Hand-over note after the customer visit

The customer supplies mountain huts and work camps that have no road. They want an unmanned tandem-rotor cargo helicopter, because their crews load mixed freight in a hurry and don't weigh it out along the hold.

**Load and reach**
- Take-off mass 1,600 kg at most; payload 640 kg. They hope for 800 kg empty.
- With 450 kg aboard: 80 km out and back without refuelling.
- Largest crate 1,100 x 750 x 450 mm, loaded from either side over a sill below 1 m.
- The load's centre may lie 300 mm fore or aft of its mark.

**Sites**
- Pads are 13.5 x 9 m, which must hold the turning rotors. The shed door is 3.5 m high.
- It taxis on hard ground, turns round on a strip 8 m wide, and stands braked on a 5 degree slope at full mass.
- Touchdowns reach 1.8 m/s.
- Up to 35 °C, with rain and blown dust.
- The camps stock petrol. Ground test sets are 28 V DC.

**Safety**
- If one engine stops, both rotors must keep turning for a controlled landing. It needn't hover on one.
- No single electrical fault may take away flight control.
- An engine fire must be kept from the load, the fuel and the flight electronics.

**Business**
- 24 craft a year. Build cost should stay under 300,000 euros each, bought units included.
- The maker is a small machining and fabrication shop. It has neither room nor people for laminating, and tools must pay for themselves at this volume.

The designer's answer:

## What 1,600 kg asks of the rotors

The pad decides the rotors. Two of 7.7 m, 4.2 m apart, take 11.9 x 7.7 m and sweep 77 m² together. Ideal hover power is 15.7 kN x √(15,700 / (2 x 1.225 x 77)) = 143 kW. With blade drag, overlap, drive losses and fans I estimate 229 kW, still to be tested.

Two engines governed at 4,800 rpm and 283 N m give 2 x 142 = 284 kW. One alone can't hold a hover.

## Choices weighed at the brief's limits

| Chosen | Alternative | Why it loses |
|---|---|---|
| Overlapping 7.7 m rotors | Two of 6.75 m end to end, filling 13.5 m | 149 kW ideal, and masts 2.55 m further apart |
| Petrol piston engines | Batteries | 229 kW x 1.33 h = 305 kWh, or 1,500 kg at 0.2 kWh/kg |
| | Turboshaft | Costs several times as much for this power, against the cost aim |
| Toothed belts to the shaft line | Gear train | Must bridge 621 mm from crank to shaft, with more cut gears and housings |
| Steel truss, unloaded skin | Stressed aluminium shell | Hatches 1.88 m long on both sides cut it open |
| Extruded blade spar | Spar milled from solid | 2.9 m of hollow section, 144 times a year |

## Keeping overlapping blades apart

The rotors turn opposite ways, with each blade passing midway between two of the other rotor. Nothing between them may slip, so clutches and freewheels sit on the engine side of one shaft line.

The rear hub is 360 mm higher. A coned front tip passes about 200 mm from the rear pitch links.

At rest, a spring-loaded shoe holds each blade 2.5 degrees up. The front tip then stands at 2,510 + 165 - 120 (estimated sag) = 2,555 mm, over a pylon 2,428 mm high. Less the blade's thickness and pitch, about 100 mm remains. Over half speed the shoes fly out. The flap stop at 7 degrees down doesn't protect the pylon, so the flight computers must limit aft tilt.

## Power to two masts

Each belt drives from 28 to 90 teeth, and each bevel pair from 16 to 49. The shaft line turns at 1,493 rpm and the masts at 488.

- **Torque:** each engine puts 283 x 90/28 = 910 N m on the line. The universal joints carry 2,400 N m, more than both engines' 1,820.
- **Rear shaft:** a tube of 110 x 1.5 mm over 1.98 m bends at about 79 Hz bare. Its joints excite it at twice shaft speed, 50 Hz.
- **Mast:** 2,790 N m through a neck of 50 mm with a 35 mm bore gives 149 MPa in torsion; bending comes on top, and the two must be worked out together for fatigue.
- **Gearboxes:** both are alike. Their pinions face each other, which reverses one mast without an extra gear.

A sprag freewheel in each large pulley lets a dead engine stop while both rotors turn.

## Holding a blade that pulls 50 kN

The 50 kN is an estimate. It runs through these sections:

- **Bond of root bar in spar:** 50,000 / (152 x 340) = 1.0 MPa. Six 10 mm pins back it, at 53 MPa in double shear.
- **Root bar at the lag bushes:** 50,000 / ((56 - 23) x 20) = 76 MPa.
- **Spindle neck, 21.6 mm:** 136 MPa.
- **Thrust bearing:** rated 134 kN static.

These are steady loads. Fatigue at holes and threads, and the bearing's life as it rocks, must be worked out before release.

Each blade flaps on needle bearings and lags against an elastomeric damper.

Three servos move each swashplate. An estimated 150 N m of pitching moment on an 86 mm horn loads each link with 1.7 kN, or 5.2 kN for three. The servos give 100 N m on 50 mm cranks: 3 x 2 = 6 kN. That suffices only if they share almost equally; the uneven loads of forward flight are still to be worked out.

## Landing and taxiing

Both main legs are one bent steel tube of 50 x 9 mm. At 2 m/s I estimate 17 kN a wheel: 17,000 x 705 / 10,200 = 1,175 MPa, against 1,400 allowed. Its pins cross the tube at the neutral axis, so their holes cost little strength.

The nose wheels stand 52 mm ahead of their strut and can't castor. A servo steers them 60 degrees each way, and a sprung pin locks them for flight.

## Made without a laminating shop

| Pieces | Material | Process and what it asks |
|---|---|---|
| Blade spar | Aluminium 6061-T6 | Extruded, sawn; constant section and no twist |
| Blade skins | Aluminium 5052, 0.5 mm | Laser-cut, bent; foam poured between them |
| Hubs, grips, forks, swashplate rings | Aluminium 7075 | Milled or turned; bores reamed or turned to size |
| Masts, spindles, flap and lag pins | 42CrMo4 | Turned; spindle races and pins hardened, ground |
| Bevel gears | 16MnCr5 | Straight teeth milled, then case hardened |
| Gear cases | Aluminium A356 | Sand cast; draft, and stock on machined faces |
| Truss | Steel S355 | Sawn tube, welded; liners where screws cross |
| Main legs | 42CrMo4 | Bent soft, then hardened to 47 HRC |
| Shell | PC-ABS, 3 mm | Vacuum formed, routed; mostly in halves, so that they leave the plug |
| Louvres, blade tips, leg fairings | PA12 | Powder printed, without tools |
| Firewalls | Stainless 304, 0.5 mm | Laser-cut |

The plastic shell grows more than the steel truss, so it floats on rubber. Glass tape laid wet in adhesive backs its seams: the maker must agree to that, or bonded plastic strips must replace it.

Engines, clutches, belts, freewheels, bearings, servos, oleo, wheels, fuel cells, cooling pack, flight computers and radio are bought.

## Heat, fuel and wires

Two floor cells of 34 litres and a tail cell of 115 hold 183 litres, or 135 kg. Stainless walls close off the engine bay fore and aft, and part the floor tanks from the exhausts.

An estimated 165 kW of heat warms 3 m³/s of air by 165 / (3 x 1.15) = 48 K. The air enters at the roof and leaves through the belly and exhaust tunnels. Engine air passes the front filter.

Two separate 28 V buses each have a generator, battery and flight computer. Every swashplate servo has one lane on each. Looms run along the top beams, and the wheel-brake cables run inside the leg tube. Nothing electric turns with the rotors.

## Building it and reaching into it

The order is: truss, shaft line and gearboxes, engines and belts, rotor heads, nose gear and legs, tanks and avionics, shell, main wheels.

Both front flanks unscrew for the avionics, and the right half of each pylon for gearbox and swashplate. A new belt passes round the front bearing pedestal once its packer is drawn out and the front shaft pushed back. An axle drops out with its wheels once its cap is off.

## Verdict on the brief

| Target | Verdict |
|---|---|
| 800 kg empty | Missed: the parts add up to about 918 kg. I see no cheap way to shed 118 kg: will the customer accept it, and with it only short hops at full load? |
| 640 kg within 1,600 kg | Met on mass, but only 42 kg of fuel fits, about 0.6 h of hover |
| 80 km out and back with 450 kg | To be tested: at 120 km/h and 0.3 kg/kWh it burns 92 of 135 kg |
| Pad and shed | Met on size: 11.9 x 7.7 m on 13.5 x 9; parked height about 2.9 m under 3.5. Only 0.65 m is left at each side, so landing accuracy is to be tested |
| Crate and sill | Met: about 1,300 mm long, 850 wide and 550 high is clear for 1,100 x 750 x 450; sill at 828 mm, below 1,000 |
| Load 300 mm off | To be tested: moves 640 x 0.3/4.2 = 46 kg between rotors |
| Taxiing, turning on 8 m | To be tested: by geometry the wheels need 6.7 m. Standing still, scrub of about 250 N m beats the servo's 160, so it steers only while rolling |
| 5 degree slope | Met: needs 205 N m, brakes give 260 |
| 1.8 m/s touchdown | To be tested; the main legs have no dampers |
| 35 °C, rain, dust | To be tested: at 35 °C the ideal hover power rises from 143 to 148 kW, and further with altitude. How high do the customer's sites lie? |
| Petrol, 28 V | Met on fuel and voltage; there is no outside socket for a ground set yet. Each bus must get one before release |
| One engine out | Rotors keep turning; the landing is to be tested |
| Electrical fault | Not met yet; a dead generator also stops one radiator fan, so the craft must land soon. Both lanes of a servo share one loom, where an arc could cut both; they must be rerouted along opposite beams |
| Fire | To be tested. Both looms cross the engine bay on their way to the rear servos; before release they need fireproof sleeves there, in wider steel clips instead of the glued nylon ones, proven together in a flame for as long as a landing takes. The model still has the nylon clips and no sleeves |
| 300,000 euros | Not costed, nor is the tools' payback at 24 craft a year; both sums are due before release; piston engines, belts, one spar die and identical gearboxes serve it |

The weight is the price of metal blades and a steel truss. The untwisted blades also cost some hover power.

design.py (build123d, millimetres) builds the pieces and their assembly, and ends with product, the parts list, where each made piece names the folder of its shop programs. Its other words: bodies: what moves as one, the first standing still; joins: how the copies of a body hold; joints: a tree, each at 0 in the pose drawn; stops: copies that meet at the end of a range; loops: pins that close a linkage; couples: gears, screws, belts and cables; springs: their two ends; cables: drawn only; order: each copy with the way it comes from, and how far; show: about six seconds of the product at work; yearly: how many are made in a year; spec: the ratings, loads, sizes and flows of such a product; drives: what moves each axis; tools: tool points with their payload; balances: it walks, flies, swims or balances; tolerances: datums, sizes and fits that matter, by piece. Part 1 of 6:

FILE: design.py
"""GQ-1600 tandem-rotor cargo drone helicopter. x runs aft from the front mast, y to the craft's right, z up from the ground."""

import functools
import itertools
from contextlib import contextmanager
from math import acos, asin, atan2, cos, degrees, hypot, pi, radians, sin, sqrt, tan

from build123d import *


# ---------------------------------------------------------------- main sizes
MAST_SPACING, REAR_RISE = 4200, 360
HALF_WIDTH, WIDEST_Z = 600, 1200
SHAFT_Z = 1680  # the front bevel pair and the pulley shaft
ROTOR_R, BLADES = 3850, 3  # a tip passes 350 from the other mast; at rest a front blade sags 120 and still clears the rear pylon by 130
BLADE_AT = {"front": 30, "rear": 30}  # together 60: each blade passes midway between two of the other rotor
CONING, COLLECTIVE, FLAP, DROOP, LAG, BLADE_PITCH = 4, 6, (-7, 20), 2.5, 4, (-10, 22)
ENGINE_TORQUE, ENGINE_RPM = 283, 4800  # governed at 142 kW each, so that the tips run at 196 m/s; a hover at 1,600 kg takes 229 kW
PAYLOAD = 640

# Rotor gearbox and controls; heights from the pinion's axis
BEVEL_MODULE, PINION_TEETH, CROWN_TEETH, BEVEL_FACE, BEVEL_SHIFT, BACKLASH = 5.8, 16, 49, 45, 0.3, 0.4
SPLINE_MODULE, SPLINE_FLANK, MAST_SPLINES, SHAFT_SPLINES = 1.5, 25, 36, 30
CASE_FOOT, CASE_TOP, CASE_FLANGE_D, CASE_FLANGE, CASE_BORE, INPUT_X = -80, 80, 372, 18, 310, 196
COVER, CASE_PCD, SLEEVE_PCD, INPUT_PCD, GUIDE_PCD = 16, 346, 160, 132, 110
MAST_D, MAST_BORE, HUB_Z, HUB_THICK = 60, 35, 830, 52
CROWN_BACK, CROWN_NOSE, MAST_COLLAR_TOP, SLEEVE_TOP = 62, 2, 130, 176
SMALL_TAPER, PINION_TAPER, LARGE_TAPER = (50, 90, 24.75, 23, 19), (50, 90, 32, 32, 24.5), (60, 110, 23.75, 22, 19)  # ISO 355: 32210, 33210 and 30212
SHRINK_FIT = 0.09  # a steel ring goes into its heated aluminium seat, and is still tight at 85 C
SHIM = 0.5  # chosen on the bench, for tooth contact, backlash and preload
PINION_BACK, PINION_SEAT_END, K5 = 152, 250, 0.012  # K5: what a bearing seat is larger than the bore
FLANGE_D, FLANGE_LONG, FLANGE_SEAT, FLANGE_PCD, YOKE_LONG = 112, 72, 56, 90, 50
SHAFT_TUBE, SHAFT_WALL = 110, 1.5  # the rear shaft bends at over 70 Hz; its joints shake it at 50
SERVO_DECK, SERVO_PLATE, SERVO_Z, CRANK, CRANK_SWING, OUTPUT_PCD = 98, 8, 140, 50, 30, 30
SERVO_ANGLES, SERVO_SOCKETS = (60, 180, 300), (158, 134)
SERVO_FEET = [(x, y) for x in (134, 172) for y in (-89, 59)]
SWASH_Z, SWASH_TRAVEL, SWASH_TILT = 270, 25, 10
FIXED_FLAT, FIXED_DROP, TURNING_FLAT, TURNING_RISE, INNER_PCD, OUTER_PCD = 86, 28, 84, 18, 112.5, 161
GUIDE_X, GUIDE_SHEET, GUIDE_WIDE, GUIDE_TOP = 140, 4, 56, 306
GUIDE_FEET = [(172, -16), (172, 16)]
SCISSOR_HINGE, SCISSOR_BALL_R, SCISSOR_LINK, SCISSOR_TONGUE = (52, 364), 108, 72, 16
BALL_WIDE, FINE_PITCH, ROD_END_REACH = 20, 1, 31  # rod ends M8 with a wide ball; from its centre to the rod

# Head and blade; lengths from the flap pin
FLAP_R, HEEL, EYE_WIDE, EYE_HIGH, EYE_BORE, HUB_ARM, FLAP_PIN = 74, 28, 40, 50, 32, 72, 25
TORQUE_OFFSET, HUB_R, MAST_NUT = 9, 54, (70, 11)  # each arm lies ahead of the mast, so that centrifugal force carries the drive torque
HORN_ARM, HORN_THICK, HORN_PCD = 86, 12, 64
GRIP_FROM, GRIP_TO, GRIP_ROOT_D, GRIP_END_D, THRUST_AT = 50, 330, 82, 66, 206
SPINDLE_END, END_PLAY = THRUST_AT + 40, 0.2  # at rest the fork stops the grip on the spindle's end; the spindle nut sets the play
GRIP_SCREWS = ((120, 37), (270, 32))  # grease plug and the fork's lock screw: place, height of the spot face
FORK_TO, FORK_THICK, DAMPER_AT, DAMPER_D, LAG_AT, LAG_PIN, LAG_BUSH = 458, 45, 370, 40, 428, 20, 1.5
CHORD, ROOT_CHORD, THICKNESS, NOSE_SHARE, WEDGE = 220, 125, 0.13, 0.36, 6  # the nose of NACA 0013, then straight flanks at this angle
SPAR, SPAR_BACK, SPAR_LIPS, NOSE_CELL, BLADE_SKIN, SKIN_BEND = (56, 20), -31, -40, (38, 12), 0.5, 1
ROOT_FROM, BLADE_FROM, ROOT_TO, FULL_CHORD_AT, TIP_LONG = 345, 630, 970, 1150, 240
BLADE_TO = ROTOR_R - FLAP_R - TIP_LONG
WEIGHT, WEIGHT_SEAT = (14, 40), Pos(0, 17, BLADE_TO)
BLADE_PINS = (*range(BLADE_FROM + 35, ROOT_TO, 55), BLADE_TO - 35)

# Engines and belt drive
BELT_PITCH, BELT_WIDE, SMALL_TEETH, LARGE_TEETH, PULLEY_WIDE = 14, 68, 28, 90, 80
CAGE_X, CAGE_HALF, BELT_OFFSET, PEDESTAL, PEDESTAL_BOLTS, PACKER, BRAKE_PCD = 1600, 145, 48, 36, 75, 12, 132
ENGINE_Y, ENGINE_Z, ENGINE_NOSE, ENGINE_FOOT, MOUNT_Y, MOUNT_HIGH = 215, 1097, 52, 297, 130, 40
CLUTCH_D, CLUTCH_WIDE, CLUTCH_WALL, CLUTCH_SLEEVE = 176, 34, 5, 65
TIE_R, TIE_EYE, TIE_ANCHOR = 100, 16, (30, 20, 52)
BEARER_X = (1050, 1420)
TURBO, V_FLANGE, BELLOWS = (-680, 0, -60), 94, 160
EXHAUST_D, EXHAUST_WALL, EXHAUST_BEND, EXHAUST_Y, EXHAUST_Z, LAGGING = 70, 2.5, 160, 375, 653, 8
RADIATOR_X, RADIATOR_Z, RADIATOR_DEEP, RADIATOR_BOLTS, FAN_X, FAN_D, COOLER_Y = 1200, 1970, 96, (-120, 280), (-190, 190), 350, 198

# Truss: sections are (in the plane of the mitre, across, wall)
WIDE, HEAVY, STOUT, MAIN, JOIST, LIGHT, SLIM = (60, 60, 2), (60, 40, 1.5), (40, 40, 2), (40, 40, 1.5), (60, 20, 1.5), (30, 30, 1.2), (20, 20, 1.5)
FLOOR_Z, SILL_Y, BEAM_Y, DECK = 760, 445, 255, 4
BEAM_TOP = SHAFT_Z + CASE_FOOT - COVER - DECK
BEAM_UNDER = BEAM_TOP - MAIN[0]
RING_X = (640, CAGE_X + CAGE_HALF, 3740)
NOSE_BEAM_X, MID_BEAM_X, LEG_X, TAIL_FLOOR_Z = 340, 2437.5, 3130, 920
GUSSET, GUSSET_ARMS, GUSSET_TIP = 3, (110, 140, 260), 36  # at the foot of each leg post: thickness; reach forward, aft and up; width of the tips
BEAM_FROM, CHORD_FROM, CHORD_TO = -150, 950, 4350
TAIL_HOSE = 20  # from the tail tank through the leg beam, clear of the spring bow
LINERS = {6: (10, 1.5), 8: (12, 1.5), 10: (16, 2.5), 12: (18, 2.5), TAIL_HOSE: (24, 1.5)}  # for each screw, the tube that keeps it from crushing the truss; for a hose, from chafing
FLOOR, PANEL = 12, 3
EYE_X = (1860, 2437.5, 3015)
TANK_X = (2100, 2765)
TANK_LUG, TAIL_TANK_Y, JOIST_Y, VENT_Y, FOIL = 170, 150, 270, 100, 0.5
BAY_HOLES = {"fuel": (45, 660, 14), "pump": (90, 660, 8), "brake": (130, 615, 8)}  # into the tank bay: half width, z, diameter
SKIN_POSTS = {"nose hanger": (-122, BEAM_UNDER, 577.5, 9.4), "front belly post": (CAGE_X, FLOOR_Z - HEAVY[0], 527.3, -0.9), "rear belly post": (MID_BEAM_X, FLOOR_Z - HEAVY[0], 549.4, -2.7)}  # x, top, the skin's height and slope
CUSHION, POST_FOOT = 8, (60, 60)  # the shell floats on rubber: it grows 4 more than the truss toward each end
POST_BOLTS = (860, 1110, 1360)

# Landing gear
WHEEL_D, WHEEL_WIDE, AXLE_D = 300, 100, 30
MAIN_WHEEL, NOSE_WHEEL, STRUT_X = (3200, 1050), (400, 90), 452
BOW_D, BOW_WALL, BOW_BEND, BOW_Z, BOW_KNEE, BOW_FOOT_Z, BOW_END = 50, 9, 125, 666, 488, 290, 997.5
LEG_PIN_Y, LEG_PIN, LEG_LUG, ARM_THICK, ARM_WIDE, NOSE_PLATE = 345, 16, 10, 40, 68, 12
CAP_HIGH, CAP_GAP, CAP_BOLTS = 25, 0.5, 24  # with its cap off, an axle drops out of the fairing with its wheels
SWIVEL_LOCK_Z, LOCK_THROW = 705, 9
STEER_POSTS, STEER_POST, STEER_FLANGE, STEER_TANG = (100, 160), 50, 5, (40, 8)
OLEO_STROKE, SWIVEL, SWIVEL_PCD, SWIVEL_TOP, SWIVEL_FOOT = 50, 60, 124, 800, 600
LINK_PINS, TORQUE_LINK, LINK_X = (418, 512), 165, 42

# Hatches: x from, x to, places of the hinges
HATCHES = {"narrow": (700, 1690, (800, 1440)), "wide": (1800, 3680, (1900, 3000))}
HATCH_Z, HATCH_R, HATCH_GAP, HATCH_OPEN = (778, 1506), 50, 3, 80
HINGE_Y, HINGE_Z, HINGE_PLATE, HINGE_GRIP, LOCK_Z = 560, 1548, 6, 12.2, 812
STAY_FRAME, STAY_HATCH = (551, 1420), (582, 1100)  # nearly in line with the hinge when shut, so that the latches run free
RAIL, RAIL_AT = (20, 40, 2), (576, 1040)
END_RIB_X, END_RIB_FOOT, END_RAIL_Y, END_LATCH = 3640, 860, 539, (526, WIDEST_Z + 19)  # the wide hatch's third rib and latch
SEAL, SEAL_SQUEEZE, SEAL_LIP, SEAL_FOOT = 3, 1, 8, 16  # fitted thickness; how far it reaches behind the hatch and behind the flank

# Avionics on the front bulkhead (y, z)
BATTERY_AT, COMPUTER_AT, RADIO_AT, BOARD_AT = ((-330, 960), (330, 960)), ((-330, 1240), (330, 1240)), (0, 1290), ((-98, 1060), (98, 1060))
CONTACTOR_AT = ((-160, 908), (160, 908))
BATTERY_SIZE, BOX_SIZE = (150, 200, 110), (130, 110, 50)
BOARD_SIZE, BOARD_R, BOARD_THICK, STANDOFF = (180, 140), 3, 2, 12
BOARD_HOLES = [(x, y) for x in (-84, 0, 84) for y in (-64, 64)]
BOARD_PLUGS = {name: (15 * k - 79, -16 if name == "servo 2" else -38) for k, name in enumerate(("lamp", "avionics", "engine", "servo 1", "servo 2", "servo 3", "oil cooler"))}
BOARD_PLUGS |= {"brake": (35, -38), "latches": (59, -38), "stop": (-49, -8), "control": (82, -50), "supply": (-20, 46)}
GROMMET, RISER_X, LOOM_Y, LOOM_Z, CLIP_X = (60, 880), 480, 304, 1606, range(580, 3800, 310)

WHITE, BLACK, GREY, PRIMER = "#e2e5ea paint", "#1b1c20 paint", "#aaa9b4 paint", "#6d7468 paint"
AL7075, AL6061, AL5052 = "aluminium 7075-T6", "aluminium 6061-T6", "aluminium 5052-H32"
ALLOY, GEAR_STEEL, S355, STAINLESS, SHELL = "alloy steel 42CrMo4", "case-hardening steel 16MnCr5", "structural steel S355", "stainless steel 304", "PC-ABS V0"
PITCH = {3: 0.5, 4: 0.7, 5: 0.8, 6: 1, 8: 1.25, 10: 1.5, 12: 1.75}
UP, DOWN = (Align.CENTER, Align.CENTER, Align.MIN), (Align.CENTER, Align.CENTER, Align.MAX)
CUT = Mode.SUBTRACT
SIDES = (-1, 1)

# ---------------------------------------------------------------- features that many pieces share
PIECES = {}


def title(maker):
    return maker.__name__.removeprefix("make_").replace("_", " ").capitalize()


def made(material, finish, **words):
    def listed(maker):
        PIECES[title(maker)] = {"folder": maker.__name__.removeprefix("make_"), "material": material, "finish": finish, **words}
        return functools.cache(maker)

    return listed


def bought(sold_as, material, finish, grams, **words):
    def listed(maker):
        PIECES[title(maker)] = {"bought": sold_as, "material": material, "finish": finish, "grams": grams, **words}
        return functools.cache(maker)

    return listed


def thread(male, d, start, end, pitch=None):
    start, end = ((0, 0, p) if isinstance(p, (int, float)) else p for p in (start, end))
    return {"male": male, "d": d, "pitch": pitch or PITCH[d], "from": list(start), "to": list(end)}


def facing(point, z_dir, x_dir=None):
    return Location(Plane(point, x_dir=x_dir, z_dir=z_dir))


def polar(r, angle):
    return r * cos(radians(angle)), r * sin(radians(angle))


def circle_of(pcd, count, start=0, on=Location()):
    return [on * Pos(*polar(pcd / 2, start + 360 * k / count)) for k in range(count)]


def stepped(start, outside, inside=None):
    """Half section (diameter, z) of a turned piece, from steps (diameter, up to z) outside and inside."""
    run = lambda steps: [p for (d, z), before in zip(steps, [start] + [z for _, z in steps]) for p in ((d, before), (d, z))]
    return run(outside) + run(inside or [(0, outside[-1][1])])[::-1]


def chamfered(profile, size=0.6):
    """The same with a lead-in on each square edge that a mating piece meets."""
    points = []
    for (d0, z0), (d, z), (d1, z1) in zip(profile[-1:] + profile, profile, profile[1:] + profile[:1]):
        outer, looks = z1 + z > z + z0, 1 if d1 < d0 else -1
        hidden = any(e and (w - z) * looks > 0 and (e >= d if outer else False) for e, w in profile)
        convex = (d - d0) * (z1 - z) - (z - z0) * (d1 - d) > 0
        legs = [hypot((e - d) / 2, w - z) for e, w in ((d0, z0), (d1, z1))]
        square = abs((d - d0) * (d1 - d) / 4 + (z - z0) * (z1 - z)) < 0.1 * legs[0] * legs[1]
        if d and convex and square and not hidden and min(legs) > 2 * size:
            points += [(d + (e - d) * size / leg, z + (w - z) * size / leg) for (e, w), leg in zip(((d0, z0), (d1, z1)), legs)]
        else:
            points.append((d, z))
    return points


def outline(points, plane=Plane.XY, r=0):
    turning = sum(a[0] * b[1] - a[1] * b[0] for a, b in zip(points, [*points[1:], points[0]]))
    with BuildSketch(plane) as sketch:
        Polygon(*(points if turning > 0 else points[::-1]), align=None)
        if r:
            fillet(sketch.vertices(), r)
    return sketch.sketch


def half_section(profile, lead_in=True):
    return outline([(d / 2, z) for d, z in (chamfered(profile) if lead_in else profile)], Plane.XZ)


def turned(profile, lead_in=True):
    with BuildPart() as piece:
        revolve(half_section(profile, lead_in), Axis.Z)
    return piece.part


def ring(bore, d, high, start=0):
    return turned(stepped(start, [(d, start + high)], [(bore, start + high)]), False)


def drill(places, d, depth):
    """Plain holes, down from each place."""
    with Locations(*places):
        Cylinder(d / 2, depth, align=DOWN, mode=CUT)


def tap(places, d, depth, pitch=None):
    """Blind tapped holes with their drilled run-out and point."""
    pitch = pitch or PITCH[d]
    core, deep = round(d - pitch + 0.01, 1) / 2, depth + 2 * pitch
    drill(places, d, depth)
    drill(places, 2 * core, deep)
    with Locations(*[place * Pos(0, 0, -deep) for place in places]):
        Cone(0, core, core * tan(radians(20)), align=DOWN, mode=CUT)


def involute(angle):
    return tan(angle) - angle


def spline_points(teeth, play=0.0):
    """Outline of an involute spline; with play, of the hole that takes it."""
    pitch_r, flank = SPLINE_MODULE * teeth / 2, radians(SPLINE_FLANK)
    radii = (pitch_r - (0.8 if play else 1.25) * SPLINE_MODULE, pitch_r, pitch_r + SPLINE_MODULE + 3 * play)
    half = [(r, degrees(pi / 2 / teeth + play / r + involute(flank) - involute(acos(pitch_r * cos(flank) / r)))) for r in radii]
    return [polar(r, 360 * k / teeth + side * a) for k in range(teeth) for side in SIDES for r, a in half[::-side]]


def hobbed(teeth, start):
    """What the hob takes from a blank."""
    with BuildSketch(Plane.XY.offset(start)) as sketch:
        Circle(SPLINE_MODULE * teeth / 2 + 2)
        Polygon(*spline_points(teeth), align=None, mode=CUT)
    return sketch.sketch


# ---------------------------------------------------------------- standard parts
HEADS = {3: (5.5, 2.5), 4: (7, 3), 5: (8.5, 4), 6: (10, 5), 8: (13, 6), 10: (16, 8), 12: (18, 10)}  # ISO 4762: head, key
NUTS = {5: (8, 4.7, 6.2), 6: (10, 5.2, 7), 8: (13, 6.8, 9.2), 10: (16, 8.4, 11.4), 12: (18, 10.8, 14.4)}  # ISO 7040: flats, height of the hexagon and overall


@functools.cache
def make_screw(d, length):
    with BuildPart() as screw:
        Cylinder(d / 2, length, align=DOWN)
        Cylinder(HEADS[d][0] / 2, d, align=UP)
        with BuildSketch(Plane.XY.offset(d)):
            RegularPolygon(HEADS[d][1] / 2, 6, major_radius=False)
        extrude(amount=-0.55 * d, mode=CUT)
    return screw.part


@functools.cache
def make_nut(d, high=None):
    with BuildPart() as nut:
        with BuildSketch():
            RegularPolygon(NUTS[d][0] / 2, 6, major_radius=False)
            Circle(d / 2, mode=CUT)
        extrude(amount=high or NUTS[d][1])
        if not high:
            add(ring(d, 0.88 * NUTS[d][0], NUTS[d][2]))
    return nut.part


@bought("ISO4035 M8", "steel", "zinc steel", 3)
def make_jam_nut():
    return make_nut(8, 4)


def button_screw():
    with BuildPart() as screw:
        revolve(half_section([(0, -16), (8, -16), (8, 0), (14, 0), (14, 0.8), (11.5, 3), (7, 4.4), (0, 4.4)], False), Axis.Z)
        with BuildSketch(Plane.XY.offset(4.4)):
            RegularPolygon(2.5, 6, major_radius=False)
        extrude(amount=-3, mode=CUT)
    return screw.part


@bought("ISO7380 M8x16", "steel", "blackened steel", 9)
def make_grip_screw():
    return button_screw()


def slotted_nut(d, outside, high):  # DIN 981
    with BuildPart() as nut:
        with BuildSketch():
            Circle(outside / 2)
            Circle(d / 2, mode=CUT)
            with PolarLocations(outside / 2, 4):
                Rectangle(5, 6, mode=CUT)
        extrude(amount=high)
    return nut.part


@bought("self-locking slotted shaft nut KM10, M50 x 1.5", "steel", "blackened steel", 140, threads=[thread(False, 50, 0, MAST_NUT[1], 1.5)])
def make_mast_nut():
    return slotted_nut(50, *MAST_NUT)


@bought("self-locking slotted shaft nut KM8, M40 x 1.5", "steel", "blackened steel", 85, threads=[thread(False, 40, 0, 9, 1.5)])
def make_flange_nut():
    return slotted_nut(40, 58, 9)


@bought("self-locking slotted precision nut M24 x 1.5", "steel", "blackened steel", 140, threads=[thread(False, 24, 0, 20, 1.5)])
def make_spindle_nut():
    return slotted_nut(24, 44, 20)


def taper_cup(bore, d, wide, cone, cup):
    """Its back lies on z = 0."""
    return turned([(d - 15, 0), (d, 0), (d, cup), (d - 5, cup)], False)


def taper_cone(bore, d, wide, cone, cup):
    """Inner ring with rollers and cage; its back lies on z = wide."""
    race = lambda z: (d - 15.08 + 10 * z / cup, z)
    return turned([(bore, wide - cone), (bore + 10, wide - cone), race(3), race(cup), (bore + 18, cup + 2), (bore + 18, wide), (bore, wide)], False)


def ball_ring(bore, d, wide, inner):
    """One ring of a sealed ball bearing, about z = 0; the balls are drawn as a ridge on the inner one."""
    seat, middle, ridge = bore if inner else d, (bore + d) / 2 + (-0.04 if inner else 0.04), (d - bore) / 7
    land = middle + (-ridge if inner else 0)
    return turned([(seat, -wide / 2), (land, -wide / 2), (land, -wide / 4), (middle + ridge, -wide / 8), (middle + ridge, wide / 8), (land, wide / 4), (land, wide / 2), (seat, wide / 2)], False)


BEARING_STEEL = ("bearing steel 100Cr6", "ground steel")


@bought("tapered bearing ISO 355 32210, 50 x 90 x 24.75", *BEARING_STEEL, 190)
def make_small_bearing_cup():
    return taper_cup(*SMALL_TAPER)


@bought("tapered bearing ISO 355 32210, 50 x 90 x 24.75", *BEARING_STEEL, 420)
def make_small_bearing_cone():
    return taper_cone(*SMALL_TAPER)


@bought("tapered bearing ISO 355 33210, 50 x 90 x 32", *BEARING_STEEL, 280)
def make_pinion_bearing_cup():
    return taper_cup(*PINION_TAPER)


@bought("tapered bearing ISO 355 33210, 50 x 90 x 32", *BEARING_STEEL, 570)
def make_pinion_bearing_cone():
    return taper_cone(*PINION_TAPER)


@bought("tapered bearing ISO 355 30212, 60 x 110 x 23.75", *BEARING_STEEL, 290)
def make_mast_bearing_cup():
    return taper_cup(*LARGE_TAPER)


@bought("tapered bearing ISO 355 30212, 60 x 110 x 23.75", *BEARING_STEEL, 590)
def make_mast_bearing_cone():
    return taper_cone(*LARGE_TAPER)


@bought("ball bearing 6210-2RS, 50 x 90 x 20", *BEARING_STEEL, 220)
def make_cage_bearing_inner_ring():
    return ball_ring(50, 90, 20, True)


@bought("ball bearing 6210-2RS, 50 x 90 x 20", *BEARING_STEEL, 240)
def make_cage_bearing_outer_ring():
    return ball_ring(50, 90, 20, False)


@bought("thin-section ball bearing 61824-2RS, 120 x 150 x 16", *BEARING_STEEL, 300)
def make_swash_bearing_inner_ring():
    return ball_ring(120, 150, 16, True)


@bought("thin-section ball bearing 61824-2RS, 120 x 150 x 16", *BEARING_STEEL, 270)
def make_swash_bearing_outer_ring():
    return ball_ring(120, 150, 16, False)


@bought("sealed needle roller bearing HK3520-2RS, 35 x 42 x 20", *BEARING_STEEL, 45)
def make_inner_pitch_bearing():
    return ring(35.04, 42, 20)


@bought("needle roller bearing HK3020, 30 x 37 x 20", *BEARING_STEEL, 40)
def make_outer_pitch_bearing():
    return ring(30.04, 37, 20)


@bought("cylindrical roller thrust bearing 81206, 30 x 52 x 16, 134 kN static", *BEARING_STEEL, 75)
def make_thrust_bearing_housing_washer():
    return turned(stepped(0, [(52, 4.25), (49, 11.72)], [(32, 11.72)]), False)


@bought("cylindrical roller thrust bearing 81206, 30 x 52 x 16, 134 kN static", *BEARING_STEEL, 45)
def make_thrust_bearing_shaft_washer():
    return ring(30, 52, 4.25, 11.75)


@bought("full-complement needle roller bearing HN2520, 25 x 32 x 20, greased", *BEARING_STEEL, 40)
def make_flap_bearing():
    return ring(FLAP_PIN + 0.02, EYE_BORE, EYE_WIDE / 2)


@bought("flanged bush with a PTFE fabric liner, 20 x 23 x 11.5", "steel", "bronze", 12)
def make_lag_bush():
    return turned(stepped(0.1, [(LAG_PIN + 2 * LAG_BUSH, SPAR[1] / 2), (30, SPAR[1] / 2 + LAG_BUSH)], [(LAG_PIN + 0.04, SPAR[1] / 2 + LAG_BUSH)]), False)


@bought("shaft seal DIN 3760 A 60 x 90 x 8, FKM", "rubber FKM", "black rubber", 40)
def make_lip_seal():
    return turned([(90, 0), (90, 8), (62, 8), (59.6, 3), (59.6, 2), (64, 2), (66, 6), (86, 6), (86, 0)], False)


def rod_end_eye():
    with BuildPart() as eye:
        Cylinder(12, 8, rotation=(90, 0, 0))
        with Locations((0, 0, -13)):
            Cylinder(4, 29, align=DOWN)
            Cone(4, 3.6, 3, align=UP)
        Sphere(9.03, rotation=(90, 0, 0), mode=CUT)
    return eye.part


def rod_end_ball():
    with BuildPart() as ball:
        with Locations(Rot(90, 0, 0)):
            Sphere(9)
            Cylinder(5.6, BALL_WIDE)
            Cylinder(4.02, BALL_WIDE, mode=CUT)
    return ball.part


ROD_END = "high-misalignment rod end M8, male, bore 8, 10 kN"
FINE_ROD_END = "high-misalignment rod end M8 x 1, male, bore 8, 10 kN"


@bought(FINE_ROD_END, "steel", "zinc steel", 22, threads=[thread(True, 8, -42, -17, FINE_PITCH)])
def make_fine_rod_end_eye():
    return rod_end_eye()


@bought(FINE_ROD_END, "bearing steel 100Cr6", "chrome", 14)
def make_fine_rod_end_ball():
    return rod_end_ball()


@bought(ROD_END, "steel", "zinc steel", 22, threads=[thread(True, 8, -42, -17)])
def make_rod_end_eye():
    return rod_end_eye()


@bought(ROD_END, "bearing steel 100Cr6", "chrome", 14)
def make_rod_end_ball():
    return rod_end_ball()


@bought("thin nut ISO 8675 M8 x 1", "steel", "zinc steel", 3, threads=[thread(False, 8, 0, 4, FINE_PITCH)])
def make_fine_jam_nut():
    return make_nut(8, 4)


# ---------------------------------------------------------------- shell
SKIN = 3
BOND, SEAM = 0.08, 0.19  # adhesive in a lap and in a butt seam
LAP = 36  # flange of the body panels under the flanks
FLANK_FROM, FLANK_TO = 640, 2600  # the flank is straight between these
CREASE_R = 10

# Ribs of the half body, in a ring from the belly round the nose, over the roof and round the tail. Each runs from the centre line to the flank's crease:
# centre (x, z), edge, neck, shoulder, scoop (x, half width, z), crease (x, z); radii along the ring at the top, the side, and at scoop and crease; radii across at the edge (a second one where its side differs) and the shoulder.
# The front faces of the nose and of both pylons are flat across, but for the draft of their halves: what x and z gain for each mm of half width
FACE_DRAFT = {"front": (0.023, 0), "rear": (0.008, -0.02)}


def flat_face(name, x, half, z):
    """Centre and edge of a rib."""
    return (x, z), (x + half * FACE_DRAFT[name][0], half, z + half * FACE_DRAFT[name][1])


RIBS = [
    ((1400, 520), (1400, 290, 528), None, None, None, (1400, 568), (400, 400, 400), (60, 60)),
    ((600, 520), (600, 290, 528), None, None, None, (540, 568), (400, 400, 100), (60, 60)),
    ((50, 545), (55, 270, 555), None, None, None, (80, 580), (400, 400, 130), (60, 60)),
    ((-375, 618), (-365, 240, 630), None, None, None, (-290, 655), (400, 400, 90), (60, 60)),
    ((-640, 724), (-634, 255, 728), None, None, None, (-540, 755), (400, 400, 90), (50, 60)),
    ((-815, 868), (-815, 272, 868), None, None, None, (-715, 845), (100, 90, 60), (22, 60)),
    (*flat_face("front", -675, 248, 1160), None, (-520, 318, 1180), None, (-490, 1060), (200, 200, 200), (10, 40)),
    (*flat_face("front", -533, 230, 1400), (-440, 268, 1405), (-365, 322, 1415), (-285, 348, 1376), (-190, 1270), (200, 200, 90), (8, 30)),
    (*flat_face("front", -361, 208, 1665), (-265, 255, 1630), (-185, 332, 1565), (-165, 346, 1438), (20, 1415), (90, 200, 200), (8, 30)),
    (*flat_face("front", -277, 186, 1985), (-205, 245, 1760), (-115, 344, 1618), (-125, 349, 1454), (56, 1438), (24, 200, 200), (18, 56, 30)),
    ((-248, 2172), (-236, 122, 2165), (-150, 228, 1845), (-45, 354, 1666), (-85, 353, 1470), (92, 1461), (18, 200, 8), (18, 56, 30)),  # the ledge
    ((-90, 2172), (-90, 178, 2165), (0, 240, 1880), (140, 380, 1720), (90, 378, 1470), (125, 1470), (200, 200, 8), (18, 24)),  # the trough of the front grille
    ((140, 2172), (120, 180, 2165), (120, 250, 1880), (320, 405, 1756), (260, 401, 1503), (290, 1503), (200, 200, 200), (16, 20)),
    ((262, 2172), (232, 95, 2165), (235, 255, 1872), (535, 436, 1778), (420, 424, 1534), (440, 1533), (20, 30, 10), (40, 70, 30)),
    ((335, 1920), (320, 160, 1908), (340, 285, 1845), (604, 468, 1778), (491, 558, 1622), (475, 1591), (30, 40, 10), (70, 55, 34)),
    ((540, 1916), (546, 250, 1908), (560, 330, 1860), (670, 478, 1781), (580, 558, 1630), (570, 1595), (40, 200, 200), (40, 50)),
    ((760, 2036), (770, 310, 2028), (760, 385, 1890), (760, 485, 1785), (700, 560, 1636), (700, 1600), (20, 200, 200), (24, 90)),
    ((1690, 2036), (1680, 310, 2028), (1640, 385, 1905), (1690, 490, 1800), (1768, 558, 1668), (1775, 1640), (30, 12, 8), (24, 24)),
    ((1860, 1998), (1850, 260, 1990), (1800, 378, 1900), (1725, 474, 1806), (1825, 476, 1646), (1825, 1642), (120, 12, 8), (80, 8)),  # the recess of the mid grille
    ((2450, 1998), (2450, 240, 1991), (2500, 372, 1906), (2690, 474, 1820), (2460, 476, 1661), (2460, 1657), (200, 12, 8), (80, 8)),
    (*flat_face("rear", 2950, 250, 1992), (2900, 352, 1908), (2735, 488, 1812), (2545, 556, 1687), (2530, 1659), (20, 12, 8), (14, 24)),
    (*flat_face("rear", 3150, 228, 2068), (3180, 305, 1930), (3150, 475, 1790), None, (3115, 1674), (250, 300, 130), (12, 90)),
    (*flat_face("rear", 3384, 176, 2316), (3420, 258, 1975), (3350, 518, 1726), None, (3350, 1650), (24, 300, 70), (18, 30, 40)),
    ((3446, 2428), (3450, 116, 2422), (3560, 245, 1992), (3450, 535, 1700), None, (3450, 1640), (12, 300, 70), (15, 24)),
    ((3900, 2428), (3900, 155, 2421), (3900, 250, 2010), (3900, 500, 1715), None, (3850, 1612), (300, 300, 110), (10, 24)),
    ((4250, 2428), (4250, 172, 2421), (4290, 250, 2020), (4250, 445, 1742), None, (4040, 1610), (200, 200, 200), (10, 24)),
    ((4400, 2428), (4365, 115, 2421), (4410, 232, 2020), (4450, 406, 1768), None, (4085, 1610), (16, 100, 100), (16, 24)),
    ((4540, 2010), (4505, 175, 2005), (4500, 265, 1920), (4510, 392, 1770), None, (4105, 1607), (250, 100, 100), (50, 24)),
    ((4700, 1780), (4635, 270, 1770), (4585, 338, 1760), (4525, 390, 1748), None, (4118, 1598), (30, 30, 30), (50, 24)),
    ((4580, 1620), (4425, 395, 1628), None, None, None, (4126, 1590), (40, 40, 30), (40, 24)),
    ((4490, 1585), (4200, 420, 1586), None, None, None, (4130, 1572), (20, 20, 20), (30, 24)),
    ((4530, 1420), (4290, 385, 1410), None, None, None, (4190, 1400), (200, 200, 120), (30, 30)),
    ((4588, 1192), (4416, 340, 1176), None, None, None, (4314, 1170), (200, 200, 50), (40, 40)),
    ((4620, 1080), (4480, 320, 1062), None, None, None, (4385, 1055), (40, 30, 24), (40, 40)),
    ((4130, 850), (4090, 300, 866), None, None, None, (4050, 900), (400, 400, 110), (60, 60)),
    ((3565, 688), (3560, 300, 698), None, None, None, (3550, 735), (400, 400, 160), (60, 60)),
    ((2940, 574), (2940, 295, 583), None, None, None, (2940, 622), (400, 400, 400), (60, 60)),
    ((2300, 538), (2300, 290, 546), None, None, None, (2300, 586), (400, 400, 400), (60, 60)),
]
TROUGH, FENCE = slice(40, 61), [(222, 1535), (340, 1578)]  # along these rows the flank's edge stands above the crease, and hides the trough
PAST_SEAM = 12  # the forming tool runs on past the centre seam


def flank_width(x, z):
    """Half width of the bulged flank: crowned, drawn in at both ends and tucked under at the bottom."""
    fore, aft = max(FLANK_FROM - x, 0) / 1330, max(x - FLANK_TO, 0) / 1700
    tuck = max(980 + 60 * fore**2 + 340 * aft**2 - z, 0) / 400
    return HALF_WIDTH - 24 * ((z - WIDEST_Z) / 450) ** 2 - 190 * fore**2 - 110 * aft**2 - 150 * tuck**3


def flank_normal(x, z):
    return Vector(flank_width(x - 0.5, z) - flank_width(x + 0.5, z), -1, flank_width(x, z - 0.5) - flank_width(x, z + 0.5)).normalized()


def on_flank(x, z, depth=0):
    """The point of the left flank at x, z, or that deep under it."""
    return Vector(x, -flank_width(x, z) - depth / flank_normal(x, z).Y, z)


def rounded_leg(a, b, ra, rb):
    """Control points of a leg of the cage from corner a on: the corner, and the start, middle and end of what stays straight between the roundings ra and rb."""
    start, end = min(ra / (b - a).length, 0.44), 1 - min(rb / (b - a).length, 0.44)
    return [a + (b - a) * f for f in (0, start, (start + end) / 2, end)]


def on_curve(poles):
    """Ends and middles of a chain of parabolas, from its control points."""
    return [(poles[k - 1] + p * 2 + poles[k + 1]) / 4 if k % 2 else p for k, p in enumerate(poles)]


def poles_of(points):
    """Control points of a chain of parabolas, from its ends and middles."""
    return [p * 2 - (points[k - 1] + points[k + 1]) / 2 if k % 2 else p for k, p in enumerate(points)]


def inboard(p, by, depth):
    """From a point of the crease toward the middle of the flank."""
    way = (Vector(min(max(p.X, -100), 3700) * 0.8 + 380, 0, 1100) - Vector(p.X, 0, p.Z)).normalized() * by
    return on_flank(p.X + way.X, p.Z + way.Z, depth)


def rib_points(centre, edge, neck, shoulder, scoop, crease, along, across):
    """Points along one rib, each with its radius along the ring."""
    corners = [p and Vector(p[0], -p[1], p[2]) for p in (edge, neck, shoulder, scoop)] + [on_flank(*crease, SKIN + BOND)]
    for k in (1, 2, 3):
        if corners[k] is None:
            given = next(j for j in range(k, 5) if corners[j] is not None)
            corners[k] = corners[k - 1] + (corners[given] - corners[k - 1]) / (given - k + 1)
    middle = Vector(centre[0], 0, centre[1])
    corners = [middle + (middle - corners[0]) * (PAST_SEAM / edge[1]), *corners, inboard(corners[-1], 2.5 * CREASE_R, SKIN + BOND)]
    radii = [0, across[-2], 300, across[-1], 8 if scoop else 20, CREASE_R, 0]
    top, side, low = along
    rings = [top, top, *(r if p else top + (low - top) * k / 4 for k, (p, r) in enumerate(((neck, side), (shoulder, side), (scoop, low)), 1)), low, low]
    return [(p, rings[k] + (rings[k + 1] - rings[k]) * (p - a).length / (b - a).length) for k, (a, b) in enumerate(zip(corners, corners[1:])) for p in rounded_leg(a, b, radii[k], radii[k + 1] if k else across[0])][1:-2]


def tangents(points):
    poles = poles_of(points)
    legs = [(b - a).normalized() for a, b in zip(poles, poles[1:])]
    return [poles[k + 1] - poles[k - 1] if k % 2 else legs[max(k - 1, 0)] + legs[min(k, len(legs) - 1)] for k in range(len(points))]


def flanged(row):
    """A row that is eased out onto the flank's bulge, with the flange added."""
    bulge = inboard(row[-1], 0, SKIN + BOND) - row[-1]
    return [p + bulge * min(max((k + 10 - len(row)) / 7, 0), 1) for k, p in enumerate(row)] + [inboard(row[-1], by, SKIN + BOND) for by in (LAP / 2, LAP)]


@functools.cache
def body_grids():
    """Points on the left half body, outside and inside, in rows round the ring."""
    ribs = [rib_points(*rib) for rib in RIBS]
    cage = [list(row) for a, b in zip(ribs, ribs[1:] + ribs[:1]) for row in zip(*(rounded_leg(p, q, rp, rq) for (p, rp), (q, rq) in zip(a, b)))]
    rows = [on_curve(row) for row in zip(*(on_curve(column) for column in zip(*(cage[-1:] + cage))))]
    outside = [flanged(row) for row in rows]
    along = zip(*(tangents(column)[2:] for column in zip(*(outside[-3:-1] + outside))))
    inside = [[p + u.cross(v).normalized() * SKIN for p, u, v in zip(row[:-2], us, tangents(row))] + [on_flank(p.X, p.Z, 2 * SKIN + BOND) for p in row[-2:]] for row, us in zip(outside, along)]
    return outside[:-1], inside[:-1]


def skin_grid(depth):
    """The same points at a depth under the outside."""
    return [[p + (q - p) * (depth / SKIN) for p, q in zip(*rows)] for rows in zip(*body_grids())]


def patches(grid):
    """Smooth faces through a grid of points, one for each three by three."""
    net = list(zip(*(poles_of(column) for column in zip(*(poles_of(row) for row in grid)))))
    return [Face.make_bezier_surface([row[j : j + 3] for row in net[i : i + 3]]) for i in range(0, len(net) - 2, 2) for j in range(0, len(net[0]) - 2, 2)]


def rim_patches(one, other):
    """Straight strips from the rim of one grid to that of the other."""
    rims = [[rows[k] for rows in (grid, list(zip(*grid))) for k in (0, -1)] for grid in (one, other)]
    return [face for pair in zip(*rims) for face in patches([[p, (p + q) / 2, q] for p, q in zip(*pair)])]


def between(outside, inside):
    """The solid between two grids of the same size."""
    return Solid(Shell([*patches(outside), *patches(inside), *rim_patches(outside, inside)]))


def ring_rows(grid, first, last):
    return [grid[i % len(grid)] for i in range(round(4 * first), round(4 * last) + 3)]


def zone(x0, x1, z0, z1, past=0):
    """The part of the left side that one panel covers, less the adhesive line."""
    return Solid.make_box(x1 - x0 - SEAM, 2 * HALF_WIDTH + past, z1 - z0 - SEAM, Plane((x0 + SEAM / 2, -2 * HALF_WIDTH - SEAM / 2, z0 + SEAM / 2)))


# Body panels: from rib, to rib, and the seams that bound them (x from, x to, z from
CHIN_SEAM, NOSE_SEAM, COWL_SEAMS, DECK_SEAM, PYLON_SEAM, TAIL_SEAM, BELLY_SEAMS = -140, 1300, (410, 1670), 2880, 2004, 1530, (1900, 3700)
PANELS = {
    "nose": (2, 7.5, (-1000, CHIN_SEAM, 400, NOSE_SEAM)),
    "front pylon": (6.5, 16, (-1000, COWL_SEAMS[0], NOSE_SEAM, 2500)),
    "roof cowl": (12, 18, (*COWL_SEAMS, NOSE_SEAM, 2500)),
    "spine": (16, 21, (COWL_SEAMS[1], DECK_SEAM, NOSE_SEAM, 2500)),
    "rear pylon": (20, 28, (DECK_SEAM, 4800, PYLON_SEAM, 2500)),
    "tail deck": (19, 31, (DECK_SEAM, 4800, TAIL_SEAM, PYLON_SEAM)),
    "tail": (30, 35, (BELLY_SEAMS[1], 4800, 400, TAIL_SEAM)),
    "rear belly": (34, 38, (*BELLY_SEAMS, 400, NOSE_SEAM)),
    "front belly": (37, 40.5, (CHIN_SEAM, BELLY_SEAMS[0], 400, NOSE_SEAM)),
}


def panel_blank(name, past=0):
    first, last, seams = PANELS[name]
    outside, inside = body_grids()
    return between(ring_rows(outside, first, last), ring_rows(inside, first, last)) & zone(*seams, past)


# ---------------------------------------------------------------- rotor gearbox
CONE_R = BEVEL_MODULE * hypot(PINION_TEETH, CROWN_TEETH) / 2
TOE = 1 - BEVEL_FACE / CONE_R
GAP_SHARES = (TOE - 0.05, 1.05)  # a tooth gap runs out past both ends of the face
PINION_ANGLE, CROWN_ANGLE = atan2(PINION_TEETH, CROWN_TEETH), atan2(CROWN_TEETH, PINION_TEETH)
UNDER_CASE = facing((0, 0, CASE_FOOT), (0, 0, -1), (1, 0, 0))
INPUT_AXIS = facing((0, 0, 0), (1, 0, 0), (0, 0, 1))
CASE_BOLTS, COVER_SCREWS = circle_of(CASE_PCD, 4, 45), circle_of(CASE_PCD, 6, 30)
SLEEVE_SCREWS, GUIDE_SCREWS, INPUT_SCREWS = circle_of(SLEEVE_PCD, 6, 30), circle_of(GUIDE_PCD, 6, 30), circle_of(INPUT_PCD, 6, 30)
PORT_X, CAST_STOCK = 188, 3
OIL_PORTS = [facing((-PORT_X, 0, z), (-1, 0, 0), (0, 1, 0)) for z in (-47, -8, 34, -67)]  # speed pick-up, sight plug, breather, suction
OIL_FEED = Rot(0, 0, 120) * facing((64, 0, 159), (1, 0, 0))  # onto the upper mast bearing, from where it runs down over the gears


def case_casting(stock=0):
    """The gear case as cast, with stock on its four machined faces."""
    foot, shelf = CASE_FOOT - stock, CASE_FOOT + CASE_FLANGE
    with BuildPart() as case:
        with BuildSketch(Plane.XZ) as wall:
            Polygon((0, foot), (CASE_FLANGE_D / 2 + stock / 36, foot), (CASE_FLANGE_D / 2 - 0.5, shelf), (162, shelf), (157, 68), (96, 76), (95 - stock / 4, CASE_TOP + stock), (0, CASE_TOP + stock), align=None)
            fillet(wall.vertices().filter_by(lambda v: abs(v.X - 157) < 0.1), 12)
            fillet(wall.vertices().filter_by(lambda v: round(v.X, 1) in (96, 162)), 3)
        revolve(axis=Axis.Z)
        for way, reach, half, top in ((1, INPUT_X, 76, 0), (-1, PORT_X, 16, 34)):
            with BuildSketch(Plane.YZ.offset(way * 110)):
                with BuildLine():
                    lean = (top - foot) * tan(radians(2))
                    Polyline((half, top), (half + lean, foot), (-half - lean, foot), (-half, top))
                    ThreePointArc((-half, top), (0, top + half * 0.96), (half, top))
                make_face()
            extrude(amount=reach - 110 + 2 * stock, dir=(way, 0, 0))
            if stock:
                extrude(outline([(way * (reach + share * stock), z) for share, z in ((1.9, foot), (3, foot), (3, CASE_TOP), (0.7, CASE_TOP))], Plane.XZ), half + 8, both=True, mode=CUT)
        add(case_room(), mode=CUT)
    return case.part


def case_room():
    """The sand core, with its prints."""
    with BuildPart() as core:
        with BuildSketch(Plane.XZ) as room:
            Polygon((0, CASE_FOOT - 30), (151, CASE_FOOT - 30), (153, CASE_FOOT - CAST_STOCK), (150, 60), (58, 60), (55, CASE_TOP + 25), (0, CASE_TOP + 25), align=None)
            fillet(room.vertices().filter_by(lambda v: abs(v.X - 150) < 0.1), 6)
        revolve(axis=Axis.Z)
    return core.part


@made("aluminium A356", GREY)
def make_gear_case():
    with BuildPart() as case:
        add(case_casting())
        drill([UNDER_CASE], CASE_BORE, 6)
        drill([Pos(0, 0, CASE_TOP)], 124, 22)
        drill([INPUT_AXIS * Pos(0, 0, INPUT_X)], 112, 62)
        drill([UNDER_CASE * at for at in CASE_BOLTS], 10, CASE_FLANGE)
        drill([UNDER_CASE * at for at in COVER_SCREWS], 6, CASE_FLANGE)
        drill([Pos(0, 0, CASE_TOP) * at for at in SLEEVE_SCREWS], 8, 22)
        tap([INPUT_AXIS * Pos(0, 0, INPUT_X) * at for at in INPUT_SCREWS], 8, 18)
        drill(OIL_PORTS, 12, 42)
    return case.part


@made(AL6061, "aluminium")
def make_case_cover():
    """z = 0 is the face that meets the case."""
    with BuildPart() as cover:
        Cylinder(CASE_FLANGE_D / 2, COVER, align=DOWN)
        Cylinder(CASE_BORE / 2 - 0.06, 5, align=UP)
        Cylinder(54, 12, align=UP)
        with BuildSketch(Plane.XY.offset(5)) as sump:
            Circle(148)
            Circle(54, mode=CUT)
            with PolarLocations(100, 6):
                Rectangle(110, 8, mode=CUT)
            fillet(sump.vertices(), 11)
        extrude(amount=-16, mode=CUT)
        seat = -CROWN_BACK - SMALL_TAPER[2] - SHIM - CASE_FOOT
        drill([Pos(0, 0, 12)], SMALL_TAPER[1] - SHRINK_FIT, 12 - seat)
        drill([Pos(0, 0, seat)], 76, 2)
        drill(CASE_BOLTS, 11, COVER)
        drill(COVER_SCREWS, 6.6, COVER)
        drill([Pos(0, 0, 7 - COVER) * at for at in COVER_SCREWS], 11, 7)
    return cover.part


SLEEVE = stepped(CASE_TOP - 8, [(123.9, CASE_TOP + SHIM), (184, SERVO_DECK - SERVO_PLATE), (128, SLEEVE_TOP)],
                 [(112, MAST_COLLAR_TOP), (LARGE_TAPER[1] - SHRINK_FIT, MAST_COLLAR_TOP + LARGE_TAPER[2]), (96, SLEEVE_TOP - 17), (82, SLEEVE_TOP - 12), (90, SLEEVE_TOP)])


@made(AL7075, "aluminium")
def make_mast_sleeve():
    with BuildPart() as sleeve:
        revolve(half_section(SLEEVE), Axis.Z)
        drill([Pos(0, 0, SERVO_DECK) * at for at in SLEEVE_SCREWS], 9, 20)
        tap([Pos(0, 0, SLEEVE_TOP) * at for at in GUIDE_SCREWS], 6, 14)
        drill([OIL_FEED], 8, 26)
    return sleeve.part


PINION_CONES = (PINION_BACK + PINION_TAPER[2], PINION_SEAT_END - PINION_TAPER[2])
CARTRIDGE = stepped(PINION_BACK + 4, [(111.9, INPUT_X + SHIM), (148, INPUT_X + 10), (104, PINION_SEAT_END + 14)],
                    [(PINION_TAPER[1] - SHRINK_FIT, PINION_CONES[0]), (78, PINION_CONES[1]), (PINION_TAPER[1] - SHRINK_FIT, PINION_SEAT_END + 14)])
PINION_SPACER = stepped(PINION_CONES[0], [(59, PINION_CONES[1])], [(50.2, PINION_CONES[1])])


@made(ALLOY, "ground steel")
def make_pinion_spacer():
    """The flange nut clamps both cones on it; its length is lapped to give them 2 kN of preload."""
    return turned(PINION_SPACER)


@made(AL7075, "aluminium")
def make_pinion_cartridge():
    with BuildPart() as cartridge:
        revolve(half_section(CARTRIDGE), Axis.Z)
        drill([Pos(0, 0, INPUT_X + 10) * at for at in INPUT_SCREWS], 9, 10)
    return cartridge.part


def shim(bore, d, holes=()):
    with BuildPart() as piece:
        Cylinder(d / 2, SHIM, align=UP)
        drill([Pos(0, 0, SHIM)], bore, SHIM)
        for at in holes:
            drill([Pos(0, 0, SHIM) * at], 9, SHIM)
    return piece.part


@made(STAINLESS, "steel")
def make_sleeve_shim():
    return shim(124.5, 184, SLEEVE_SCREWS)


@made(STAINLESS, "steel")
def make_pinion_shim():
    return shim(112.5, 148, INPUT_SCREWS)


@made(STAINLESS, "steel")
def make_crown_shim():
    return shim(76, 89.6)


def on_cone(angle, height, share=1):
    """(diameter, z) of the point that lies height above the pitch cone at the heel, or at a share of the way from the apex."""
    return 2 * share * (CONE_R * sin(angle) + height * cos(angle)), share * (CONE_R * cos(angle) - height * sin(angle))


def tooth_gap(angle, shift):
    """One flank (across, up from the pitch cone) of a gap at the heel, and the depth of its round root."""
    pitch_r, pressure = CONE_R * tan(angle), radians(20)
    base = pitch_r * cos(pressure)
    low, high = max(base + 0.1, pitch_r - (1 - shift) * BEVEL_MODULE), pitch_r + (1.2 + shift) * BEVEL_MODULE
    gap = BEVEL_MODULE * (pi / 2 - 2 * shift * tan(pressure)) + BACKLASH / 2
    half = lambda r: gap / 2 / pitch_r - involute(pressure) + involute(acos(base / r))
    return [(r * sin(half(r)), r * cos(half(r)) - pitch_r) for r in (low + (high - low) * k / 5 for k in range(6))], (1.35 - shift) * BEVEL_MODULE


def gap_section(angle, shift, share):
    flank, root = tooth_gap(angle, shift)
    along = Vector(sin(angle), 0, cos(angle))
    with BuildSketch(Plane(along * CONE_R * share, x_dir=(0, -1, 0), z_dir=along)) as sketch:
        with BuildLine():
            left, right = (Spline(*[(side * x * share, y * share) for x, y in flank]) for side in SIDES)
            ThreePointArc(left @ 0, (0, -root * share), right @ 0)
            Line(left @ 1, right @ 1)
        make_face()
    return sketch.sketch


def cut_bevel_teeth(teeth, angle, shift, start=0):
    gap = loft([gap_section(angle, shift, share) for share in GAP_SHARES], ruled=True, mode=Mode.PRIVATE)
    with PolarLocations(0, teeth, start):
        add(gap, mode=CUT)


CROWN_TIP, PINION_TIP = (1 - BEVEL_SHIFT) * BEVEL_MODULE, (1 + BEVEL_SHIFT) * BEVEL_MODULE
CROWN_HUB, CROWN_WEB, CROWN_TOE = 84, 49, on_cone(CROWN_ANGLE, CROWN_TIP, TOE)
CROWN_DRAINS = circle_of(140, 6)
CROWN = [(51, CROWN_NOSE), (CROWN_HUB, CROWN_NOSE), (CROWN_HUB, CROWN_WEB), (CROWN_TOE[0], CROWN_WEB), CROWN_TOE, on_cone(CROWN_ANGLE, CROWN_TIP),
         (on_cone(CROWN_ANGLE, CROWN_TIP)[0], 69), (220, 69), (196, CROWN_BACK), (51, CROWN_BACK)]


@made(GEAR_STEEL, "ground steel")
def make_crown_gear():
    """The cone's apex is the origin."""
    with BuildPart() as gear:
        revolve(half_section(CROWN), Axis.Z)
        cut_bevel_teeth(CROWN_TEETH, CROWN_ANGLE, -BEVEL_SHIFT, 180)
        extrude(outline(spline_points(MAST_SPLINES, 0.04)), 70, mode=CUT)
        drill([Pos(0, 0, CROWN_BACK) * at for at in CROWN_DRAINS], 6.5, CROWN_BACK - CROWN_WEB)
    return gear.part


SHAFT_SPLINE = (14, FLANGE_SEAT - 3)  # from the bearing's face


def shaft_end(seat):
    """Steps from a bearing seat on: run-out for the hob, spline, thread relief, thread M40 x 1.5."""
    return [(50 + K5, seat - 2), (41, seat + SHAFT_SPLINE[0]), (SPLINE_MODULE * (SHAFT_SPLINES + 2), seat + SHAFT_SPLINE[1]), (37.6, seat + FLANGE_SEAT + 1), (40, seat + FLANGE_SEAT + 13)]

PINION = [(0, on_cone(PINION_ANGLE, -9, TOE)[1] - 4), (on_cone(PINION_ANGLE, PINION_TIP, TOE)[0] - 0.4, on_cone(PINION_ANGLE, -9, TOE)[1] - 4), on_cone(PINION_ANGLE, PINION_TIP),
          (on_cone(PINION_ANGLE, PINION_TIP)[0], 142), (68, 147), (68, PINION_BACK), *stepped(PINION_BACK, shaft_end(PINION_SEAT_END))[:-1]]


@made(GEAR_STEEL, "ground steel", threads=[thread(True, 40, *(PINION_SEAT_END + FLANGE_SEAT + z for z in (1, 13)), 1.5)])
def make_bevel_pinion():
    with BuildPart() as pinion:
        revolve(half_section(PINION), Axis.Z)
        cut_bevel_teeth(PINION_TEETH, PINION_ANGLE, BEVEL_SHIFT)
        extrude(hobbed(SHAFT_SPLINES, PINION_SEAT_END + SHAFT_SPLINE[0]), SHAFT_SPLINE[1] - SHAFT_SPLINE[0], mode=CUT)
    return pinion.part


HUB_UNDER, HUB_TOP = HUB_Z - HUB_THICK / 2, HUB_Z + HUB_THICK / 2
MAST_SPLINE_AT = ((-CROWN_BACK + 1, -CROWN_NOSE - 16), (HUB_UNDER + 15, HUB_TOP - 3))
MAST_SPLINE_D = SPLINE_MODULE * (MAST_SPLINES + 2)
MAST_RUN = MAST_D - 0.06  # the bearing slides down to its seat
MAST_DIMPLE = Rot(0, 0, BLADE_AT["front"] + 120) * facing((MAST_RUN / 2, 0, SCISSOR_HINGE[1]), (1, 0, 0))
MAST_SEAT_TOP, MAST_TOP = MAST_COLLAR_TOP + LARGE_TAPER[3], HUB_TOP + 26
MAST = [*stepped(-85, [(50 + K5, MAST_SPLINE_AT[0][0]), (MAST_SPLINE_D, MAST_SPLINE_AT[0][1]), (50, -CROWN_NOSE), (72, MAST_COLLAR_TOP), (MAST_D + K5, MAST_SEAT_TOP)])[:-2],
        *stepped(MAST_SEAT_TOP + 2, [(MAST_RUN, HUB_UNDER), (50, MAST_SPLINE_AT[1][0]), (MAST_SPLINE_D, MAST_SPLINE_AT[1][1]), (47.6, HUB_TOP + 1), (50, MAST_TOP)])[:-2], (MAST_BORE, MAST_TOP), (MAST_BORE, -85)]


@made(ALLOY, "blackened steel", threads=[thread(True, 50, HUB_TOP + 1, MAST_TOP, 1.5)])
def make_mast():
    with BuildPart() as mast:
        revolve(half_section(MAST), Axis.Z)
        for start, end in MAST_SPLINE_AT:
            extrude(hobbed(MAST_SPLINES, start), end - start, mode=CUT)
        drill([MAST_DIMPLE], 5.6, 4)
    return mast.part


@bought("core plug DIN 443, 35", "steel", "blackened steel", 18)
def make_mast_plug():
    return turned([(MAST_BORE, -9), (MAST_BORE, 0), (0, 0), (0, -1.5), (MAST_BORE - 3, -1.5), (MAST_BORE - 3, -9)], False)


def oil_plug(high, d, screw=12):
    with BuildPart() as plug:
        Cylinder(screw / 2, 14, align=DOWN)
        with BuildSketch():
            RegularPolygon(0.75 * screw + 0.5, 6, major_radius=False)
        extrude(amount=7)
        Cylinder(d / 2, high, align=UP)
    return plug.part


@bought("rotor speed pick-up with oil temperature sensor, two channels, M12", "stainless steel 304", "steel", 60, threads=[thread(True, 12, 0, -14)])
def make_gearbox_sensor():
    """Its tip stands 1 off the ends of the crown gear's teeth."""
    with BuildPart() as sensor:
        revolve(half_section(stepped(on_cone(CROWN_ANGLE, CROWN_TIP)[0] / 2 + 1 - PORT_X, [(8, -14), (12, 28)])), Axis.Z)
        with BuildSketch():
            RegularPolygon(7.5, 6, major_radius=False)
        extrude(amount=14)
    return sensor.part


@bought("oil sight plug M12", "brass", "brass", 25, threads=[thread(True, 12, 0, -14)])
def make_sight_plug():
    return oil_plug(8, 13)


@bought("breather and filler plug M12", "brass", "brass", 35, threads=[thread(True, 12, 0, -14)])
def make_breather():
    return oil_plug(18, 17)


def hose_union(screw):
    with BuildPart() as union:
        add(oil_plug(26, screw, screw))
        drill([Pos(0, 0, 26)], screw - 4, 40)
    return union.part


@bought("hose union M12", "brass", "brass", 30, threads=[thread(True, 12, 0, -14)])
def make_suction_union():
    return hose_union(12)


@bought("hose union M8", "brass", "brass", 15, threads=[thread(True, 8, 0, -14)])
def make_feed_union():
    return hose_union(8)


DECK_BOLT = CASE_PCD / 2 / sqrt(2)
COOLER_SEATS = [(side * DECK_BOLT, 0, 0) for side in SIDES]


@bought("gearbox oil cooler 70 W/K with magnetic chip detector, filter, fan and gear pump 4 l/min, 28 V 140 W", "aluminium", "black anodised", 3200, threads=[thread(False, 8, p, (p[0], 0, -20)) for p in COOLER_SEATS])
def make_oil_cooler():
    with BuildPart() as cooler:
        Box(284, 60, 220, align=DOWN)
        with Locations(facing((0, -30, -110), (0, -1, 0))):
            Cylinder(100, 40, align=UP)
            Cylinder(96, 40, align=UP, mode=CUT)
            Cylinder(38, 90, align=UP)
        drill([Pos(*p) for p in COOLER_SEATS], 8, 20)
    return cooler.part


# ---------------------------------------------------------------- servos and swashplate
LINK_BALL_R = TURNING_FLAT + BALL_WIDE / 2
CRANK_X, CRANK_THICK = FIXED_FLAT + BALL_WIDE, 12
SERVO_AXIS = facing((CRANK_X + CRANK_THICK, -CRANK, SERVO_Z), (-1, 0, 0), (0, 1, 0))
OUTPUT_SCREWS = circle_of(OUTPUT_PCD, 4, 45)
SERVO = "duplex brushless rotary servo actuator 28 V 250 W, 100 N m rated, 160 N m peak, with gearbox, two windings and drivers, two absolute encoders and end stops"


@made(AL6061, "aluminium")
def make_servo_plate():
    with BuildPart() as plate:
        extrude(outline([tuple(Vector(x, y).rotate(Axis.Z, a))[:2] for a in SERVO_ANGLES for x, y in ((92, -172), (184, -99), (184, 69), (122, 148))], r=10), -SERVO_PLATE)
        drill([Pos()], 129, SERVO_PLATE)
        drill(SLEEVE_SCREWS, 9, SERVO_PLATE)
        drill([Rot(0, 0, a) * Pos(x, y) for a in SERVO_ANGLES for x, y in SERVO_FEET] + [Pos(x, y) for x, y in GUIDE_FEET], 6, SERVO_PLATE)
        drill([Rot(0, 0, a) * Pos(137, -15) for a in SERVO_ANGLES] + [Pos(*polar(140, a)) for a in (120, 240)], 70, SERVO_PLATE)
    return plate.part


@bought(SERVO, "aluminium", "black anodised", 1900)
def make_servo_case():
    with BuildPart() as case:
        with Locations((153, -15, SERVO_DECK)):
            Box(62, 130, 74, align=UP)
            fillet(case.edges().filter_by(Axis.X).group_by(Axis.Z)[-1], 10)
            Box(56, 166, 8, align=UP)
        with Locations(*[facing((153, 50, z), (0, 1, 0)) for z in SERVO_SOCKETS]):
            Cylinder(9, 16, align=UP)  # a keyed socket for the power and data of each lane
        drill([Pos(x, y, SERVO_DECK + 8) for x, y in SERVO_FEET], 6.6, 8)
        drill([SERVO_AXIS], 44.1, 24.05)
    return case.part


@bought(SERVO, "steel", "steel", 250, threads=[thread(False, 6, tuple(at.position), tuple(at.position - Vector(0, 0, 12))) for at in OUTPUT_SCREWS])
def make_servo_output():
    with BuildPart() as output:
        Cylinder(22, 24, align=DOWN)
        Cylinder(5.98, 8, align=UP)
        drill(OUTPUT_SCREWS, 6, 12)
    return output.part


def lever(r0, r1, length, plane=Plane.XY):
    """Two circles and their tangents, along x."""
    turn = degrees(acos((r0 - r1) / length))
    (x0, y0), (x1, y1) = polar(r0, turn), polar(r1, turn)
    with BuildSketch(plane) as sketch:
        with BuildLine():
            ThreePointArc((x0, y0), (-r0, 0), (x0, -y0))
            Line((x0, -y0), (length + x1, -y1))
            ThreePointArc((length + x1, -y1), (length + r1, 0), (length + x1, y1))
            Line((length + x1, y1), (x0, y0))
        make_face()
    return sketch.sketch


@made(AL7075, "aluminium")
def make_servo_crank():
    with BuildPart() as crank:
        extrude(lever(23, 11, CRANK), CRANK_THICK)
        top = Pos(0, 0, CRANK_THICK)
        drill([top], 12.1, CRANK_THICK)
        drill([top * at for at in OUTPUT_SCREWS], 6.6, CRANK_THICK)
        drill([top * Pos(CRANK, 0)], 8, CRANK_THICK)
    return crank.part


GUIDE_TUBE = stepped(SLEEVE_TOP - 3, [(89.9, SLEEVE_TOP), (128, SLEEVE_TOP + 8), (78, SWASH_Z - 25 - SWASH_TRAVEL - 1), (69.95, SWASH_Z + 60)], [(63, SWASH_Z + 60)])
